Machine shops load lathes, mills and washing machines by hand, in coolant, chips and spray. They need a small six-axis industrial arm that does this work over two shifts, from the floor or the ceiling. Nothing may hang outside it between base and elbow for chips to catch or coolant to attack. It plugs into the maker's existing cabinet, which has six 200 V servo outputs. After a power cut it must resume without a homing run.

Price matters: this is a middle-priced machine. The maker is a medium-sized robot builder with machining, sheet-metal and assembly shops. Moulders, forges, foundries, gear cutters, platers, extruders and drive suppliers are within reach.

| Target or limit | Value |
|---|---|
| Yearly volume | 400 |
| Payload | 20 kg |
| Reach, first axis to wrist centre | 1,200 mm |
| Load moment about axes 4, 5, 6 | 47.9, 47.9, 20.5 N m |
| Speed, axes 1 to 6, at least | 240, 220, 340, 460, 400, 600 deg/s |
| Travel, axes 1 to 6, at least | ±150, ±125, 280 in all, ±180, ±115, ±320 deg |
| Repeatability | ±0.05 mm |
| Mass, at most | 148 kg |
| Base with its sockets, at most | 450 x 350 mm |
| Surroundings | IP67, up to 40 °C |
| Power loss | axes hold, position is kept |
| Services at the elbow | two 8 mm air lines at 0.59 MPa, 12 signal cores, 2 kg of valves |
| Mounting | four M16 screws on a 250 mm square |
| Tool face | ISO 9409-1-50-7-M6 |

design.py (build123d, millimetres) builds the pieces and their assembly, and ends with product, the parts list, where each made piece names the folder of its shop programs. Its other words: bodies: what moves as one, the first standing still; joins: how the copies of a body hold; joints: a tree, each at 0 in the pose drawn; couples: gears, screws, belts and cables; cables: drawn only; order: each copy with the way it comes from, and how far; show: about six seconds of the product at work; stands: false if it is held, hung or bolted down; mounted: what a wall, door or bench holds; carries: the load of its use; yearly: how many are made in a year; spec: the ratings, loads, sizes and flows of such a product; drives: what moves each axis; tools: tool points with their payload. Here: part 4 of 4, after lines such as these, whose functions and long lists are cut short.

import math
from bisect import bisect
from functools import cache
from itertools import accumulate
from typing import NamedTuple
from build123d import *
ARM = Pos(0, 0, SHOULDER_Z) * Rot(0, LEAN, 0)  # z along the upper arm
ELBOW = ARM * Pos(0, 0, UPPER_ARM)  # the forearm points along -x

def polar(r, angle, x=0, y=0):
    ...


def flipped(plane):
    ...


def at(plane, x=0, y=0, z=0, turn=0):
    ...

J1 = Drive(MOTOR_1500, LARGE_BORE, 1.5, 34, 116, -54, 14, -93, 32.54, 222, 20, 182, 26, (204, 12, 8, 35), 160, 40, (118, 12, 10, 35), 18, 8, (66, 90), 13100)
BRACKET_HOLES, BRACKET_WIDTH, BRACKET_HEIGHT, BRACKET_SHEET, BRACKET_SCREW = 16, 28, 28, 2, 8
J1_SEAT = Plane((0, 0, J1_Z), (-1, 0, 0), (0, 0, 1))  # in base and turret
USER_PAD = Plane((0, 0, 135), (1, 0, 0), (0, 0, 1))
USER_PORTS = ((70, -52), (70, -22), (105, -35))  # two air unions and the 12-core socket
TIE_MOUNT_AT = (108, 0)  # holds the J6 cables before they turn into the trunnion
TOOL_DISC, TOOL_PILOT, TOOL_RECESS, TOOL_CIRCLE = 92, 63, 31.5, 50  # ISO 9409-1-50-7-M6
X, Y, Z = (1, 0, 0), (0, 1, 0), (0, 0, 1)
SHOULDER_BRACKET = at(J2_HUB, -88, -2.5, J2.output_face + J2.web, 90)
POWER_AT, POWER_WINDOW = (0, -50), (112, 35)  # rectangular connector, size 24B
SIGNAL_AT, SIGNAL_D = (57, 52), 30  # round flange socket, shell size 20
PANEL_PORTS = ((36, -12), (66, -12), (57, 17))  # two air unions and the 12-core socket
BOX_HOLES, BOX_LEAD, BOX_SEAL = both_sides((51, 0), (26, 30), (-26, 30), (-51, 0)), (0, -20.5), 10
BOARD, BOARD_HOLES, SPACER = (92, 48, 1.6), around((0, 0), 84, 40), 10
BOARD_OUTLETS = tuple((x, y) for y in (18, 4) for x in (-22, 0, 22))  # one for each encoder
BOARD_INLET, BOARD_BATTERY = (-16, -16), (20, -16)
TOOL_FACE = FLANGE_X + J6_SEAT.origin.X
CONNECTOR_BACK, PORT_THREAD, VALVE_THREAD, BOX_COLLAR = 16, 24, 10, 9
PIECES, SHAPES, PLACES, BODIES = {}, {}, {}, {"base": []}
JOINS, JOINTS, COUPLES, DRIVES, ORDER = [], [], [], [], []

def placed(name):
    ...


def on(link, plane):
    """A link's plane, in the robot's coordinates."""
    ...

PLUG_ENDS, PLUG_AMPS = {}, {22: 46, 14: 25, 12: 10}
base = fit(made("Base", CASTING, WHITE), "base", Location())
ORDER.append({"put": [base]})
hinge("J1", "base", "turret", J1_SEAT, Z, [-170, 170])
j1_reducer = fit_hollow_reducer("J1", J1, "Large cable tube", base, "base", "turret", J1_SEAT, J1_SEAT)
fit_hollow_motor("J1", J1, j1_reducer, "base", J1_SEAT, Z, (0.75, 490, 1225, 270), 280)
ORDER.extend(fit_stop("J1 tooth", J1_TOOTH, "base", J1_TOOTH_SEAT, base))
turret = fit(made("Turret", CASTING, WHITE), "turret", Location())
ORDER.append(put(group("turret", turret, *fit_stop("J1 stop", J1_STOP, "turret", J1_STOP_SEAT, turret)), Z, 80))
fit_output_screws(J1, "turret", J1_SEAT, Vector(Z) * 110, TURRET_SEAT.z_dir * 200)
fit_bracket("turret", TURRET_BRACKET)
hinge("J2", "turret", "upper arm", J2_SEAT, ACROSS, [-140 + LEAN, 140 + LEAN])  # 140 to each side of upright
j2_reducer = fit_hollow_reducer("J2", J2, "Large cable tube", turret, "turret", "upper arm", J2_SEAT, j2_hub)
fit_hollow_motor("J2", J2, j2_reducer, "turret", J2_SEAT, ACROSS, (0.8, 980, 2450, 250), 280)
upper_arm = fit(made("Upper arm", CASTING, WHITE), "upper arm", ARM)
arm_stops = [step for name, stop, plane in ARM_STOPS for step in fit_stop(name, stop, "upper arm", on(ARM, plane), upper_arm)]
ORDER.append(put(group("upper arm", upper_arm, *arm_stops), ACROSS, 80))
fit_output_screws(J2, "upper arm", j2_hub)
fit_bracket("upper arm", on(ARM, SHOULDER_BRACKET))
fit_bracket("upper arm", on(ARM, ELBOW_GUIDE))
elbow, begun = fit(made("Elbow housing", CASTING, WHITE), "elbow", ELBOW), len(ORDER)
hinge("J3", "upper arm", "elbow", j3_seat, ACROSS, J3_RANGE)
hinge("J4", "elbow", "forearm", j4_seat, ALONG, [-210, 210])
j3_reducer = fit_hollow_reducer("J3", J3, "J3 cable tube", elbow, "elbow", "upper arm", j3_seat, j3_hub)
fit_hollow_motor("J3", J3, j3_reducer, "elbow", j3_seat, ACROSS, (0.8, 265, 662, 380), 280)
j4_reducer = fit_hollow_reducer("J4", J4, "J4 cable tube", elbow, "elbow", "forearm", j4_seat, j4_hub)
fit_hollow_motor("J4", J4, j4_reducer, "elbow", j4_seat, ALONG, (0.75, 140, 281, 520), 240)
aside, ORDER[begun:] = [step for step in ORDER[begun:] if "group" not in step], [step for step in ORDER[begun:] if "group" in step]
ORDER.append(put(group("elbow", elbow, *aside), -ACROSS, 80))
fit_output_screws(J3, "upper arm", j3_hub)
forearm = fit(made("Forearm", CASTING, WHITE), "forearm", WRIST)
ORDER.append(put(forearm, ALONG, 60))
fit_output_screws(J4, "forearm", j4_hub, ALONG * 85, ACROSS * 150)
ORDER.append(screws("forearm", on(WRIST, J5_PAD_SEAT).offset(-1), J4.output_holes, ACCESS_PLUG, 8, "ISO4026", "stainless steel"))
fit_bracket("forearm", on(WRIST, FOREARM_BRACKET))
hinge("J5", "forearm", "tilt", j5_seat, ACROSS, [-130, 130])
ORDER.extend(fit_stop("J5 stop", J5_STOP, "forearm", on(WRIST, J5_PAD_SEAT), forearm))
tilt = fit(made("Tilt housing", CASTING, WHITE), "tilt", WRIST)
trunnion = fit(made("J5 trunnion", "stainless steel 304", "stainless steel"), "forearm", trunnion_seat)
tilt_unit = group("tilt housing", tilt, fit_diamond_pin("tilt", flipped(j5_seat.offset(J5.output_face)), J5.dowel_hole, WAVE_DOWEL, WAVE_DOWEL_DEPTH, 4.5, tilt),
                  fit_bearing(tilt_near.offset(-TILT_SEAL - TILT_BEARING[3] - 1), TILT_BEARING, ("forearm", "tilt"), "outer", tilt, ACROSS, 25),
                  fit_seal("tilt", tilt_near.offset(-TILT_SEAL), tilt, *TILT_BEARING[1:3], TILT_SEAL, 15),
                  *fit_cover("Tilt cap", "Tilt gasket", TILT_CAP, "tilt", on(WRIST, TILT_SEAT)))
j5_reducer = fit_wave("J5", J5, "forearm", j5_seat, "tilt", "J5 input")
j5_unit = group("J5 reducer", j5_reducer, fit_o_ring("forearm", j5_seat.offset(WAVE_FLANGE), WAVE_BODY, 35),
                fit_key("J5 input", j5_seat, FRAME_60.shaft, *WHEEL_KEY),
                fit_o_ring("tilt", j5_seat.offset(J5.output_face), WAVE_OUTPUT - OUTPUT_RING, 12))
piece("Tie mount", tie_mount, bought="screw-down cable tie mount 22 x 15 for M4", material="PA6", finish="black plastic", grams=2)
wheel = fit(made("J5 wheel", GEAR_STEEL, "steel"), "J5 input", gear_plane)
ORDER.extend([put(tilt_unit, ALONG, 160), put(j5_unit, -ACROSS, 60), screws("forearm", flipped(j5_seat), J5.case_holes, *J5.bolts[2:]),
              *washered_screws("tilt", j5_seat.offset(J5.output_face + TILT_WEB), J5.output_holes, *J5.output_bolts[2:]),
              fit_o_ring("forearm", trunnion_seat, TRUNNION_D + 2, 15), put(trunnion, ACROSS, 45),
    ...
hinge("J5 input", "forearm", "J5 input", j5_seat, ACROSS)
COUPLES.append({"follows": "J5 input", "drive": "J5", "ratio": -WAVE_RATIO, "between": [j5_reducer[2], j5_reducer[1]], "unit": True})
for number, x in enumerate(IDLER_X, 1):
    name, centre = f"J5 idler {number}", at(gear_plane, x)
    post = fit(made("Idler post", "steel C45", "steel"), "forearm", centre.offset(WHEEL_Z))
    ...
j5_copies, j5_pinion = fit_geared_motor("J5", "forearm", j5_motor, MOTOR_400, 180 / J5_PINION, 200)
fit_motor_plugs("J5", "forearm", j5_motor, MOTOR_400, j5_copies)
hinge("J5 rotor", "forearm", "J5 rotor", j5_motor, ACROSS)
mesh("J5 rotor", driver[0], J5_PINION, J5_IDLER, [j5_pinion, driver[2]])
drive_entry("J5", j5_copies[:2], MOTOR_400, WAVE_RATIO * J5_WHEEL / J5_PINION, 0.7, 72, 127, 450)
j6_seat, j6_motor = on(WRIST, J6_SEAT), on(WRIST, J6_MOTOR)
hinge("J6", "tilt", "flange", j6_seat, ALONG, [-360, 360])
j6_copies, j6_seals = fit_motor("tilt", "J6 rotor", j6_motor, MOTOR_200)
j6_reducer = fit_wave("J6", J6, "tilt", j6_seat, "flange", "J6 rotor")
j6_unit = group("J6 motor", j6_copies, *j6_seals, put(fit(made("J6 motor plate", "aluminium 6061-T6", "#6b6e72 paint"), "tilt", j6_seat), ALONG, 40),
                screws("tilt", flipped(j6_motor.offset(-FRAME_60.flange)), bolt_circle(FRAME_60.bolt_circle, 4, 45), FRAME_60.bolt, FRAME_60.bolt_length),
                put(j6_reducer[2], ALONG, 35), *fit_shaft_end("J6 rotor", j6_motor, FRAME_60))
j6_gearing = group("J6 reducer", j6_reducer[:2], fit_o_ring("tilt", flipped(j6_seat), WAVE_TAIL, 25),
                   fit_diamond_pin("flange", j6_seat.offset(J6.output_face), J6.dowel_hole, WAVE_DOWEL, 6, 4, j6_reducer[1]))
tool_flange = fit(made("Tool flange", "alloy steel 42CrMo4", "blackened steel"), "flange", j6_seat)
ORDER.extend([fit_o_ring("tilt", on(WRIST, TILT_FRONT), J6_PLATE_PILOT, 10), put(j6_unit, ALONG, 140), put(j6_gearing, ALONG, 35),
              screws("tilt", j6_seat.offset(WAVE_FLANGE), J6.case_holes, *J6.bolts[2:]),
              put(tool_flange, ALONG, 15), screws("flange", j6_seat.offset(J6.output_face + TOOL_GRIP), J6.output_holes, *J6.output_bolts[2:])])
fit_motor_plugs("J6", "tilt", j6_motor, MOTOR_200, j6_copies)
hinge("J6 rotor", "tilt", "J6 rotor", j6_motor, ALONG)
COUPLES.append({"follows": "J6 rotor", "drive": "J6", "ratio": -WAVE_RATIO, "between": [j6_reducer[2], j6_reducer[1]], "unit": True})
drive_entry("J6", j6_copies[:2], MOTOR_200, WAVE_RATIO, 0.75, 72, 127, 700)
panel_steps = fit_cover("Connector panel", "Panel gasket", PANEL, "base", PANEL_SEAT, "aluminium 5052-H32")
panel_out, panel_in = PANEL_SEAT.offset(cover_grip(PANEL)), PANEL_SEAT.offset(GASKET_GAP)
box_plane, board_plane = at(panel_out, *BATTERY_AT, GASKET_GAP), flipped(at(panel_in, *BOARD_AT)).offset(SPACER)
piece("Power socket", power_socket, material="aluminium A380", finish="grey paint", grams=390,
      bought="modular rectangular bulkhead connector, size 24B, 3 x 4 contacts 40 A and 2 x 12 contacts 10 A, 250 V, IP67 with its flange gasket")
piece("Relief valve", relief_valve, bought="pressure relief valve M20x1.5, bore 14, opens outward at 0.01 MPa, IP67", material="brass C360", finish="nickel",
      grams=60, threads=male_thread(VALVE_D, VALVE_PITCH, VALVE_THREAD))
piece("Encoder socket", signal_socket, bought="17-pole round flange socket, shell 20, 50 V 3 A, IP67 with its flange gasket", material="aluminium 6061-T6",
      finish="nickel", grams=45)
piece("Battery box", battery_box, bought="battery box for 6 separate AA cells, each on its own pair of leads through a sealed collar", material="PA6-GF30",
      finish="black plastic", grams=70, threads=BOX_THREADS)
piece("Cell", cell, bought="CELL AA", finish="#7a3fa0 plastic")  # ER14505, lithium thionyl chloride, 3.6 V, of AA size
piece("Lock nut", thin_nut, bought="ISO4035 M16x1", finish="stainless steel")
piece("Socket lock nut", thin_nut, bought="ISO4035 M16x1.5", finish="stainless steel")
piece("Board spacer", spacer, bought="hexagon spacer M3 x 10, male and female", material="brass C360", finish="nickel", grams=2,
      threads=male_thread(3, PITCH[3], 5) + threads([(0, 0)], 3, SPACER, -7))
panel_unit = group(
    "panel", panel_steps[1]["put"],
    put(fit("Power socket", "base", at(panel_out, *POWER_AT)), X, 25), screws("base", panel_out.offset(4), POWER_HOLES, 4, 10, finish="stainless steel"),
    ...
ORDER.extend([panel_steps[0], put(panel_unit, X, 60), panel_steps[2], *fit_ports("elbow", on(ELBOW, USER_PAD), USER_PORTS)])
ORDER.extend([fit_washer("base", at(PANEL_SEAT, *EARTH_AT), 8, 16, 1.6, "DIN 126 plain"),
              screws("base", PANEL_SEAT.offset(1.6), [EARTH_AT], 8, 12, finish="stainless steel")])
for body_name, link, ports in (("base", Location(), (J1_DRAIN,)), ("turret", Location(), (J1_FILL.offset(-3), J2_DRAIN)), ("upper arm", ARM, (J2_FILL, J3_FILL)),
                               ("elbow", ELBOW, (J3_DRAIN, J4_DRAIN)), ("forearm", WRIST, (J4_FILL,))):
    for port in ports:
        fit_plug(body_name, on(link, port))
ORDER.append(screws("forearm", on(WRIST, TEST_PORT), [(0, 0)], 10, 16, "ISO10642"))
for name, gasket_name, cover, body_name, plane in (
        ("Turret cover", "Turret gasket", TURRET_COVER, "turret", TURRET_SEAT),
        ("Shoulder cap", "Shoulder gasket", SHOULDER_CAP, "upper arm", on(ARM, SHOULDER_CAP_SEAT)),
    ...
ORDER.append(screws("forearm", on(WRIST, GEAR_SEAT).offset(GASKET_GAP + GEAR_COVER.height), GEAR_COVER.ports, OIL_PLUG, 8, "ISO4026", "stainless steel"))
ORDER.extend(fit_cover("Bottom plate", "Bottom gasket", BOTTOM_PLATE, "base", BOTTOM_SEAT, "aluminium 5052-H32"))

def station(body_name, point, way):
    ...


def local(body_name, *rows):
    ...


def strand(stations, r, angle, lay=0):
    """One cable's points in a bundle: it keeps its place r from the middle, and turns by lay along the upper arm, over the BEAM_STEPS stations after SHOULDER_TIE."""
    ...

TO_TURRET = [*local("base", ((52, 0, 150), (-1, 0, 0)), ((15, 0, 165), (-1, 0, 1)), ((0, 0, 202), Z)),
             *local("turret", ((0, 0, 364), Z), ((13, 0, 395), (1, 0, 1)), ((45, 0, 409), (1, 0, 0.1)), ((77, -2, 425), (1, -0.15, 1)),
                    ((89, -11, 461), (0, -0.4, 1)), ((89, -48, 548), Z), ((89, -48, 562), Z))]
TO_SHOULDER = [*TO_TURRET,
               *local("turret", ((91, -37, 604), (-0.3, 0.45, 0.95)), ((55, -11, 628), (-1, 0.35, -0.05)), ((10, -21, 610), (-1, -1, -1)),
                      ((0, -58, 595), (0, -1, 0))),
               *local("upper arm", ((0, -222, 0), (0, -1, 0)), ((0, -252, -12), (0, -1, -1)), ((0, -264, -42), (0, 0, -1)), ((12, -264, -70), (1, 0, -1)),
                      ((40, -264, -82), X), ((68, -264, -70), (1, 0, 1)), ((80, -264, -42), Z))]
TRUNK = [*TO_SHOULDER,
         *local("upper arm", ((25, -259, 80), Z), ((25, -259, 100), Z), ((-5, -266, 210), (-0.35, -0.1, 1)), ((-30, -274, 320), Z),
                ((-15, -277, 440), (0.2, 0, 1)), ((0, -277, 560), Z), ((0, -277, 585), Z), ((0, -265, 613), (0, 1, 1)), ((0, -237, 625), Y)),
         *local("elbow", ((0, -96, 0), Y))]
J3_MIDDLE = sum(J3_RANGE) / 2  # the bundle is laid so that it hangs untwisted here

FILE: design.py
TO_FOREARM = [*local("elbow", ((6, -61, 21), (0.2, 0.65, 0.75)), ((11, -28, 48), (0, 1, 0.1)), ((2, -8, 48), (-1, 1, 0)), ((-19, 0, 48), (-1, 0, 0))),
              *local("forearm", ((440, 0, 0), (-1, 0, 0)), ((410, -12, 6), (-0.75, -0.6, 0.15)), ((384, -33, -5), (-0.6, -0.3, -0.75)),
                     ((366, -24, -33), (-0.4, 0.7, -0.55)), ((351, 10, -42), (-0.35, 0.9, 0.2)), ((339, 38, -22), (-0.25, 0.5, 0.85)),
                     ((335, 44, 3), (-0.05, -0.05, 1)), ((331, 30, 32), (-0.25, -0.75, 0.6)))]
POWER_END = at(panel_out, *POWER_AT).offset(-CONNECTOR_BACK)
BOARD_PLUGS = board_plane.offset(BOARD[2] + 7)


def cable(d, finish, *parts):
    return {"d": d, "finish": finish, "through": [point for part in parts for point in part]}


def from_panel(plane, x=0, y=0):
    return [["base", at(plane, x, y).origin, Vector(-1, 0, 0)]]


def trunk(r, angle):
    """From the base into the elbow housing."""
    return strand(TRUNK, r, angle, J3_MIDDLE)


def motor_cables(joint, number, d, power, signal):
    """The power and brake cable from the panel's connector, and the encoder cable from the board."""
    return [cable(d, "orange rubber", from_panel(POWER_END, 15 * number - 52), *power, [PLUG_ENDS[joint, 0]]),
            cable(5.5, "green rubber", from_panel(BOARD_PLUGS, *BOARD_OUTLETS[number - 1]), *signal, [PLUG_ENDS[joint, 1]])]


def user_line(d, finish, angle, number, *way):
    end = on(ELBOW, at(USER_PAD, *USER_PORTS[number], -PORT_THREAD))
    return cable(d, finish, from_panel(panel_out.offset(-PORT_THREAD), *PANEL_PORTS[number]), trunk(11.5, angle), local("elbow", *way),
                 [["elbow", end.origin, end.z_dir]])


def cheek_run(side, x, r, turn):
    """Along the cheek to the tie mount, then in a loop that gives J5 its slack, to a plug at x. side: above (1) or below (-1) the axis; r, turn: of the loop."""
    y, centre = -88, polar(r, turn - 90, *polar(r, turn, x))
    flat = [((TIE_MOUNT_AT[0] + dx, 5), (-1, 0)) for dx in (20, 3)] + [(polar(r, 90 + a, *centre), polar(1, 180 + a)) for a in (0, turn / 2, turn)]
    return [*local("forearm", ((318, -8, 36 + 5 * side), (-0.3, -0.95, -0.1)), ((292, -62, 18 + 6 * side), (-0.65, -0.6, -0.45)), ((235, y, 5 * side), (-1, 0, 0))),
            *(station("forearm", (along, y, side * z), (u, 0, side * w)) for (along, z), (u, w) in flat), station("tilt", (x, y + r, 0), Y)]


def earth_core(number, body_name, bracket, *way):
    """From the power socket's earth contact to a lug under a bracket's screw."""
    lug = at(bracket, 0, BRACKET_HOLES / 2, BRACKET_SHEET + 4)
    return cable(3.5, "yellow rubber", from_panel(POWER_END, 15 * number - 52, 10), *way, [[body_name, lug.origin, -lug.z_dir]])


CABLES = [
    earth_core(5, "base", flipped(at(J1_SEAT, J1.bracket_x, 0, J1.motor_face)), local("base", ((66, 14, 150), (-0.5, 0.1, 0.85)))),
    earth_core(4, "upper arm", on(ARM, SHOULDER_BRACKET), strand(TO_SHOULDER, 17, 112.5), local("upper arm", ((22, -276, 48), (-0.5, 0, 0.85)))),
    *motor_cables("J1", 1, 8.5, [], []),
    *motor_cables("J2", 2, 8.5, [strand(TO_TURRET, 17, 292.5), local("turret", ((78, 10, 616), (-0.5, 0.65, 0.55)), ((28, 38, 632), (-0.9, 0.2, -0.3)))],
                  [strand(TO_TURRET, 17, 247.5), local("turret", ((84, 26, 594), (-0.55, 0.8, 0)), ((18, 88, 585), (-0.65, 0.65, -0.35)))]),
    *motor_cables("J3", 3, 7.5, [trunk(11.5, 0), local("elbow", ((-19, -53, 3), (-0.2, 0.9, 0.2)))], [trunk(3.6, 270), local("elbow", ((-24, -45, -6), Y), ((-12, 20, 5), Y))]),
    *motor_cables("J4", 4, 6.5, [trunk(11.5, 270), local("elbow", ((33, -30, 46), (0.15, 1, 0.2)))],
                  [trunk(3.6, 30), local("elbow", ((36, -54, 36), (0.7, 0.45, 0.5)), ((89, -12, 48), Y))]),
    *motor_cables("J5", 5, 6.5, [trunk(11.5, 315), strand(TO_FOREARM, 5, 0), local("forearm", ((304, 2, 28), (-0.7, -0.35, -0.6)))],
                  [trunk(3.6, 150), strand(TO_FOREARM, 5, 90), local("forearm", ((302, -28, 24), (-0.55, -0.65, -0.5)))]),
    *motor_cables("J6", 6, 6.5, [trunk(11.5, 90), strand(TO_FOREARM, 5, 180), cheek_run(1, -16, 28, 60)],
                  [trunk(11.5, 135), strand(TO_FOREARM, 5, 270), cheek_run(-1, 21, 20, 90)]),
    user_line(8, "blue plastic", 45, 0, ((34, -50, 44), (0.55, 0.15, 0.8))), user_line(8, "blue plastic", 180, 1, ((40, -42, 50), (0.6, 0.3, 0.75))),
    user_line(7, "grey rubber", 225, 2, ((58, -44, 48), (0.8, 0.15, 0.55))),
    cable(7, "green rubber", from_panel(panel_out.offset(-CONNECTOR_BACK), *SIGNAL_AT), local("base", ((84, 12, 180), (0, -1, 0))),
          [["base", at(BOARD_PLUGS, *BOARD_INLET).origin, Vector(X)]]),
    cable(5, "red rubber", from_panel(box_plane.offset(-BOX_COLLAR), *BOX_LEAD), local("base", ((124, -24, 138.5), (-1, 0, 0)), ((101, -15, 160), (0, 0.4, 0.9))),
          [["base", at(BOARD_PLUGS, *BOARD_BATTERY).origin, Vector(X)]]),
]


if __name__ == "__main__":
    assembly = Compound(children=[
        *placed("Base"),  # Base
        *placed("J1 centre gear"),  # J1 centre gear
        *placed("Large cable tube"),  # Large cable tube
        *placed("J1 pinion"),  # J1 pinion
        *placed("Cable bracket"),  # Cable bracket
        *placed("J1 tooth"),  # J1 tooth
        *placed("Small buffer"),  # Small buffer
        *placed("Turret"),  # Turret
        *placed("J1 stop"),  # J1 stop
        *placed("J2 centre gear"),  # J2 centre gear
        *placed("J2 pinion"),  # J2 pinion
        *placed("Upper arm"),  # Upper arm
        *placed("J2 stop"),  # J2 stop
        *placed("Large buffer"),  # Large buffer
        *placed("J3 stop"),  # J3 stop
        *placed("Elbow housing"),  # Elbow housing
        *placed("J3 centre gear"),  # J3 centre gear
        *placed("J3 cable tube"),  # J3 cable tube
        *placed("J3 pinion"),  # J3 pinion
        *placed("J4 centre gear"),  # J4 centre gear
        *placed("J4 cable tube"),  # J4 cable tube
        *placed("J4 pinion"),  # J4 pinion
        *placed("Forearm"),  # Forearm
        *placed("J5 stop"),  # J5 stop
        *placed("Tilt housing"),  # Tilt housing
        *placed("J5 trunnion"),  # J5 trunnion
        *placed("Tilt gasket"),  # Tilt gasket
        *placed("Tilt cap"),  # Tilt cap
        *placed("J5 wheel"),  # J5 wheel
        *placed("Idler post"),  # Idler post
        *placed("J5 idler"),  # J5 idler
        *placed("J5 pinion"),  # J5 pinion
        *placed("J6 motor plate"),  # J6 motor plate
        *placed("Tool flange"),  # Tool flange
        *placed("Panel gasket"),  # Panel gasket
        *placed("Connector panel"),  # Connector panel
        *placed("Battery box gasket"),  # Battery box gasket
        *placed("Encoder board"),  # Encoder board
        *placed("Battery lid gasket"),  # Battery lid gasket
        *placed("Battery lid"),  # Battery lid
        *placed("Turret gasket"),  # Turret gasket
        *placed("Turret cover"),  # Turret cover
        *placed("Shoulder gasket"),  # Shoulder gasket
        *placed("Shoulder cap"),  # Shoulder cap
        *placed("Elbow cap gasket"),  # Elbow cap gasket
        *placed("Elbow cap"),  # Elbow cap
        *placed("Elbow side gasket"),  # Elbow side gasket
        *placed("Elbow side cover"),  # Elbow side cover
        *placed("Elbow rear gasket"),  # Elbow rear gasket
        *placed("Elbow rear cover"),  # Elbow rear cover
        *placed("Cable gasket"),  # Cable gasket
        *placed("Cable cover"),  # Cable cover
        *placed("Gear gasket"),  # Gear gasket
        *placed("Gear cover"),  # Gear cover
        *placed("Bottom gasket"),  # Bottom gasket
        *placed("Bottom plate"),  # Bottom plate
        *placed("J1 reducer case"),  # J1 reducer case
        *placed("J1 reducer output"),  # J1 reducer output
        *placed("J1 reducer input"),  # J1 reducer input
        *placed("Oil seal 50x68x8"),  # Oil seal 50x68x8
        *placed("O-ring 185x2"),  # O-ring 185x2
        *placed("Key 6x14"),  # Key 6x14
        *placed("Bearing 6813 inner ring"),  # Bearing 6813 inner ring
        *placed("Bearing 6813 outer ring"),  # Bearing 6813 outer ring
        *placed("Diamond pin 8x14"),  # Diamond pin 8x14
        *placed("O-ring 151x2"),  # O-ring 151x2
        *placed("O-ring 52x1.5"),  # O-ring 52x1.5
        *placed("O-ring 8x1.5"),  # O-ring 8x1.5
        *placed("Cap screw M8x35"),  # Cap screw M8x35
        *placed("Cap screw M4x10"),  # Cap screw M4x10
        *placed("Motor 1500 W stator"),  # Motor 1500 W stator
        *placed("Motor 1500 W rotor"),  # Motor 1500 W rotor
        *placed("Motor 1500 W brake"),  # Motor 1500 W brake
        *placed("Motor 1500 W encoder"),  # Motor 1500 W encoder
        *placed("Oil seal 25x38x5"),  # Oil seal 25x38x5
        *placed("O-ring 113x2"),  # O-ring 113x2
        *placed("Key 6x20"),  # Key 6x20
        *placed("Washer M8x28"),  # Washer M8x28
        *placed("Button screw M8x20"),  # Button screw M8x20
        *placed("Cap screw M8x25"),  # Cap screw M8x25
        *placed("Motor plug 22"),  # Motor plug 22
        *placed("Motor plug 12"),  # Motor plug 12
        *placed("Cap screw M4x8"),  # Cap screw M4x8
        *placed("Dowel 10x22"),  # Dowel 10x22
        *placed("Cap screw M6x25"),  # Cap screw M6x25
        *placed("Hardened washer M10"),  # Hardened washer M10
        *placed("Cap screw M10x35"),  # Cap screw M10x35
        *placed("J2 reducer case"),  # J2 reducer case
        *placed("J2 reducer output"),  # J2 reducer output
        *placed("J2 reducer input"),  # J2 reducer input
        *placed("O-ring 203x2"),  # O-ring 203x2
        *placed("O-ring 167x2"),  # O-ring 167x2
        *placed("Cap screw M10x40"),  # Cap screw M10x40
        *placed("Motor 2000 W stator"),  # Motor 2000 W stator
        *placed("Motor 2000 W rotor"),  # Motor 2000 W rotor
        *placed("Motor 2000 W brake"),  # Motor 2000 W brake
        *placed("Motor 2000 W encoder"),  # Motor 2000 W encoder
        *placed("Cap screw M8x40"),  # Cap screw M8x40
        *placed("Hardened washer M12"),  # Hardened washer M12
        *placed("Cap screw M12x35"),  # Cap screw M12x35
        *placed("J3 reducer case"),  # J3 reducer case
        *placed("J3 reducer output"),  # J3 reducer output
        *placed("J3 reducer input"),  # J3 reducer input
        *placed("Oil seal 38x50x7"),  # Oil seal 38x50x7
        *placed("O-ring 149x2"),  # O-ring 149x2
        *placed("Key 5x12"),  # Key 5x12
        *placed("Bearing 6810 inner ring"),  # Bearing 6810 inner ring
        *placed("Bearing 6810 outer ring"),  # Bearing 6810 outer ring
        *placed("Diamond pin 6x14"),  # Diamond pin 6x14
        *placed("Dowel 6x14"),  # Dowel 6x14
        *placed("O-ring 121x2"),  # O-ring 121x2
        *placed("O-ring 40x1.5"),  # O-ring 40x1.5
        *placed("Cap screw M6x30"),  # Cap screw M6x30
        *placed("Motor 1200 W stator"),  # Motor 1200 W stator
        *placed("Motor 1200 W rotor"),  # Motor 1200 W rotor
        *placed("Motor 1200 W brake"),  # Motor 1200 W brake
        *placed("Motor 1200 W encoder"),  # Motor 1200 W encoder
        *placed("Oil seal 22x35x5"),  # Oil seal 22x35x5
        *placed("O-ring 72x1.5"),  # O-ring 72x1.5
        *placed("Washer M6x22"),  # Washer M6x22
        *placed("Button screw M6x16"),  # Button screw M6x16
        *placed("Cap screw M6x18"),  # Cap screw M6x18
        *placed("Motor plug 14"),  # Motor plug 14
        *placed("J4 reducer case"),  # J4 reducer case
        *placed("J4 reducer output"),  # J4 reducer output
        *placed("J4 reducer input"),  # J4 reducer input
        *placed("Oil seal 30x42x7"),  # Oil seal 30x42x7
        *placed("Key 4x10"),  # Key 4x10
        *placed("Bearing 6808 inner ring"),  # Bearing 6808 inner ring
        *placed("Bearing 6808 outer ring"),  # Bearing 6808 outer ring
        *placed("Diamond pin 5x14"),  # Diamond pin 5x14
        *placed("O-ring 86x1.5"),  # O-ring 86x1.5
        *placed("O-ring 32x1.5"),  # O-ring 32x1.5
        *placed("Cap screw M5x22"),  # Cap screw M5x22
        *placed("Cap screw M3x10"),  # Cap screw M3x10
        *placed("Motor 400 W stator"),  # Motor 400 W stator
        *placed("Motor 400 W rotor"),  # Motor 400 W rotor
        *placed("Motor 400 W brake"),  # Motor 400 W brake
        *placed("Motor 400 W encoder"),  # Motor 400 W encoder
        *placed("Oil seal 17x30x5"),  # Oil seal 17x30x5
        *placed("Key 5x20"),  # Key 5x20
        *placed("Washer M5x18"),  # Washer M5x18
        *placed("Button screw M5x12"),  # Button screw M5x12
        *placed("Cap screw M5x16"),  # Cap screw M5x16
        *placed("Hardened washer M8"),  # Hardened washer M8
        *placed("Hardened washer M6"),  # Hardened washer M6
        *placed("Cap screw M6x22"),  # Cap screw M6x22
        *placed("Plug M8x8 stainless"),  # Plug M8x8 stainless
        *placed("Cap screw M5x35"),  # Cap screw M5x35
        *placed("Bearing 6814 inner ring"),  # Bearing 6814 inner ring
        *placed("Bearing 6814 outer ring"),  # Bearing 6814 outer ring
        *placed("Oil seal 70x90x7"),  # Oil seal 70x90x7
        *placed("Cap screw M4x12 stainless"),  # Cap screw M4x12 stainless
        *placed("J5 reducer case"),  # J5 reducer case
        *placed("J5 reducer output"),  # J5 reducer output
        *placed("J5 wave generator"),  # J5 wave generator
        *placed("J5 input bearing 6804 inner ring"),  # J5 input bearing 6804 inner ring
        *placed("J5 input bearing 6804 outer ring"),  # J5 input bearing 6804 outer ring
        *placed("J5 input bearing 6001 inner ring"),  # J5 input bearing 6001 inner ring
        *placed("J5 input bearing 6001 outer ring"),  # J5 input bearing 6001 outer ring
        *placed("O-ring 92x1.5"),  # O-ring 92x1.5
        *placed("Key 5x8"),  # Key 5x8
        *placed("Diamond pin 4x9"),  # Diamond pin 4x9
        *placed("Diamond pin 4x10"),  # Diamond pin 4x10
        *placed("O-ring 74x1.5"),  # O-ring 74x1.5
        *placed("Tie mount"),  # Tie mount
        *placed("Cap screw M4x16"),  # Cap screw M4x16
        *placed("Button screw M4x8"),  # Button screw M4x8
        *placed("Bearing 6002 inner ring"),  # Bearing 6002 inner ring
        *placed("Bearing 6002 outer ring"),  # Bearing 6002 outer ring
        *placed("Washer M6x18"),  # Washer M6x18
        *placed("Button screw M6x30"),  # Button screw M6x30
        *placed("Motor 200 W stator"),  # Motor 200 W stator
        *placed("Motor 200 W rotor"),  # Motor 200 W rotor
        *placed("Motor 200 W brake"),  # Motor 200 W brake
        *placed("Motor 200 W encoder"),  # Motor 200 W encoder
        *placed("J6 reducer case"),  # J6 reducer case
        *placed("J6 reducer output"),  # J6 reducer output
        *placed("J6 wave generator"),  # J6 wave generator
        *placed("O-ring 82x1.5"),  # O-ring 82x1.5
        *placed("Cap screw M4x22"),  # Cap screw M4x22
        *placed("Cap screw M5x12"),  # Cap screw M5x12
        *placed("Power socket"),  # Power socket
        *placed("Relief valve"),  # Relief valve
        *placed("Encoder socket"),  # Encoder socket
        *placed("Battery box"),  # Battery box
        *placed("Cell"),  # Cell
        *placed("Lock nut"),  # Lock nut
        *placed("Socket lock nut"),  # Socket lock nut
        *placed("Board spacer"),  # Board spacer
        *placed("Cap screw M4x10 stainless"),  # Cap screw M4x10 stainless
        *placed("Cap screw M3x8 stainless"),  # Cap screw M3x8 stainless
        *placed("Air union"),  # Air union
        *placed("O-ring 18x1.5"),  # O-ring 18x1.5
        *placed("User socket"),  # User socket
        *placed("Cap screw M4x14 stainless"),  # Cap screw M4x14 stainless
        *placed("Cap screw M3x6 stainless"),  # Cap screw M3x6 stainless
        *placed("Cap screw M3x12 stainless"),  # Cap screw M3x12 stainless
        *placed("Washer M8x16"),  # Washer M8x16
        *placed("Cap screw M8x12 stainless"),  # Cap screw M8x12 stainless
        *placed("Plug M10x10 stainless"),  # Plug M10x10 stainless
        *placed("Countersunk plug M10x16"),  # Countersunk plug M10x16
        *placed("Cap screw M5x16 stainless"),  # Cap screw M5x16 stainless
        *placed("Cap screw M5x14 stainless"),  # Cap screw M5x14 stainless
        *placed("Plug M6x8 stainless"),  # Plug M6x8 stainless
        *placed("Button screw M5x14 stainless"),  # Button screw M5x14 stainless
    ])

product = {
    "name": "Six-axis industrial arm, 20 kg, 1200 mm",
    "yearly": 400,
    "pieces": PIECES,
    "bodies": BODIES,
    "joins": JOINS,
    "joints": JOINTS,
    "couples": COUPLES,
    "drives": DRIVES,
    "tools": [{"on": tool_flange, "at": j6_seat.offset(TOOL_FACE).origin, "payload_kg": 20}],
    # The cabinet (single-phase 220 V, 1.43 kW over a full-load cycle; its DC link gives the peaks) holds the drives, the brake outputs and the two-channel stop,
    # which removes torque and drops the brakes.
    # Rails at the panel: six three-phase drive outputs of 200 V on the power socket; 24 V, 3 A for the brakes on the same; 5 V, 1 A on the encoder socket; 3.6 V from each cell.
    # The power cables are ETFE cores in a sleeve. One core of each is the earth of its motor and link; base and upper arm have earth cores of their own.
    # In the power socket J1, J2 and J3 each have a module of four 40 A contacts; J4 to J6 share one of twelve 10 A contacts, and the brakes another.
    # J1: drive 1, 0.55 Nm/A, 11 A rated, 33 A peak, 166 V induced at top speed, brake output 1; cable 4 x 2.5 + 2 x 0.5 mm2 inside the base.
    # J2: drive 2, 0.58 Nm/A, 13.3 A rated, 40 A peak, 172 V, brake output 2; cable 4 x 2.5 + 2 x 0.5 mm2 through J1.
    # J3: drive 3, 0.5 Nm/A, 7.6 A rated, 23 A peak, 173 V, brake output 3; cable 4 x 1.5 + 2 x 0.5 mm2 through J1 to J3.
    # J4, J5: drives 4 and 5, 2.8 A rated, 8.5 A peak, 161 V, brake outputs 4 and 5; cables 4 x 0.75 + 2 x 0.34 mm2 through J1 to J3, and on through J4 for J5.
    # J6: drive 6, 1.6 A rated, 5 A peak, 141 V, brake output 6; the same cable, on through the J5 trunnion.
    # Encoders 1 to 6: 5 V behind a fuse, one serial pair, and a cell of its own behind a diode and a resistor, each from its outlet on the encoder board.
    # The arm is sealed, but for the relief valve in the panel: the motors lose about a tenth of their power, through their flanges into the castings.
    # The 12-core user line (30 V, 1.5 A) and two 8 mm air tubes (0.59 MPa) end on top of the elbow housing. If a tube bursts, the valve keeps the arm under 0.02 MPa.
    # The M8 screw in the foot takes the 5.5 mm2 earth lead.
    "cables": CABLES,
    "order": ORDER,
    "show": [
        {"move": {"J1": -50, "J2": 70, "J3": 5, "J5": 40}, "seconds": 1.3},
        {"move": {"J2": 82, "J3": 10, "J5": 24, "J6": 90}, "seconds": 0.6},
        {"move": {"J2": 30, "J3": -10, "J5": 70}, "seconds": 0.7},
        {"move": {"J1": 125, "J2": 55, "J3": -25, "J4": 120, "J5": -60, "J6": -270}, "seconds": 1.7},
        {"move": {"J1": 0, "J2": 0, "J3": 0, "J4": 0, "J5": 0, "J6": 0}, "seconds": 1.7},
    ],
    "stands": False,
    "mounted": [base],
    "carries": [{"on": [tool_flange], "newtons": 196}],
    "spec": {"grams": 148000, "ip": 67, "mates": [[tool_flange, f"PCD {TOOL_CIRCLE}"], [base, "holes 250"]],
             "loads": [{"joint": joint, "newton_metres": moment} for joint, moment in (("J4", 47.9), ("J5", 47.9), ("J6", 20.5))]},
}
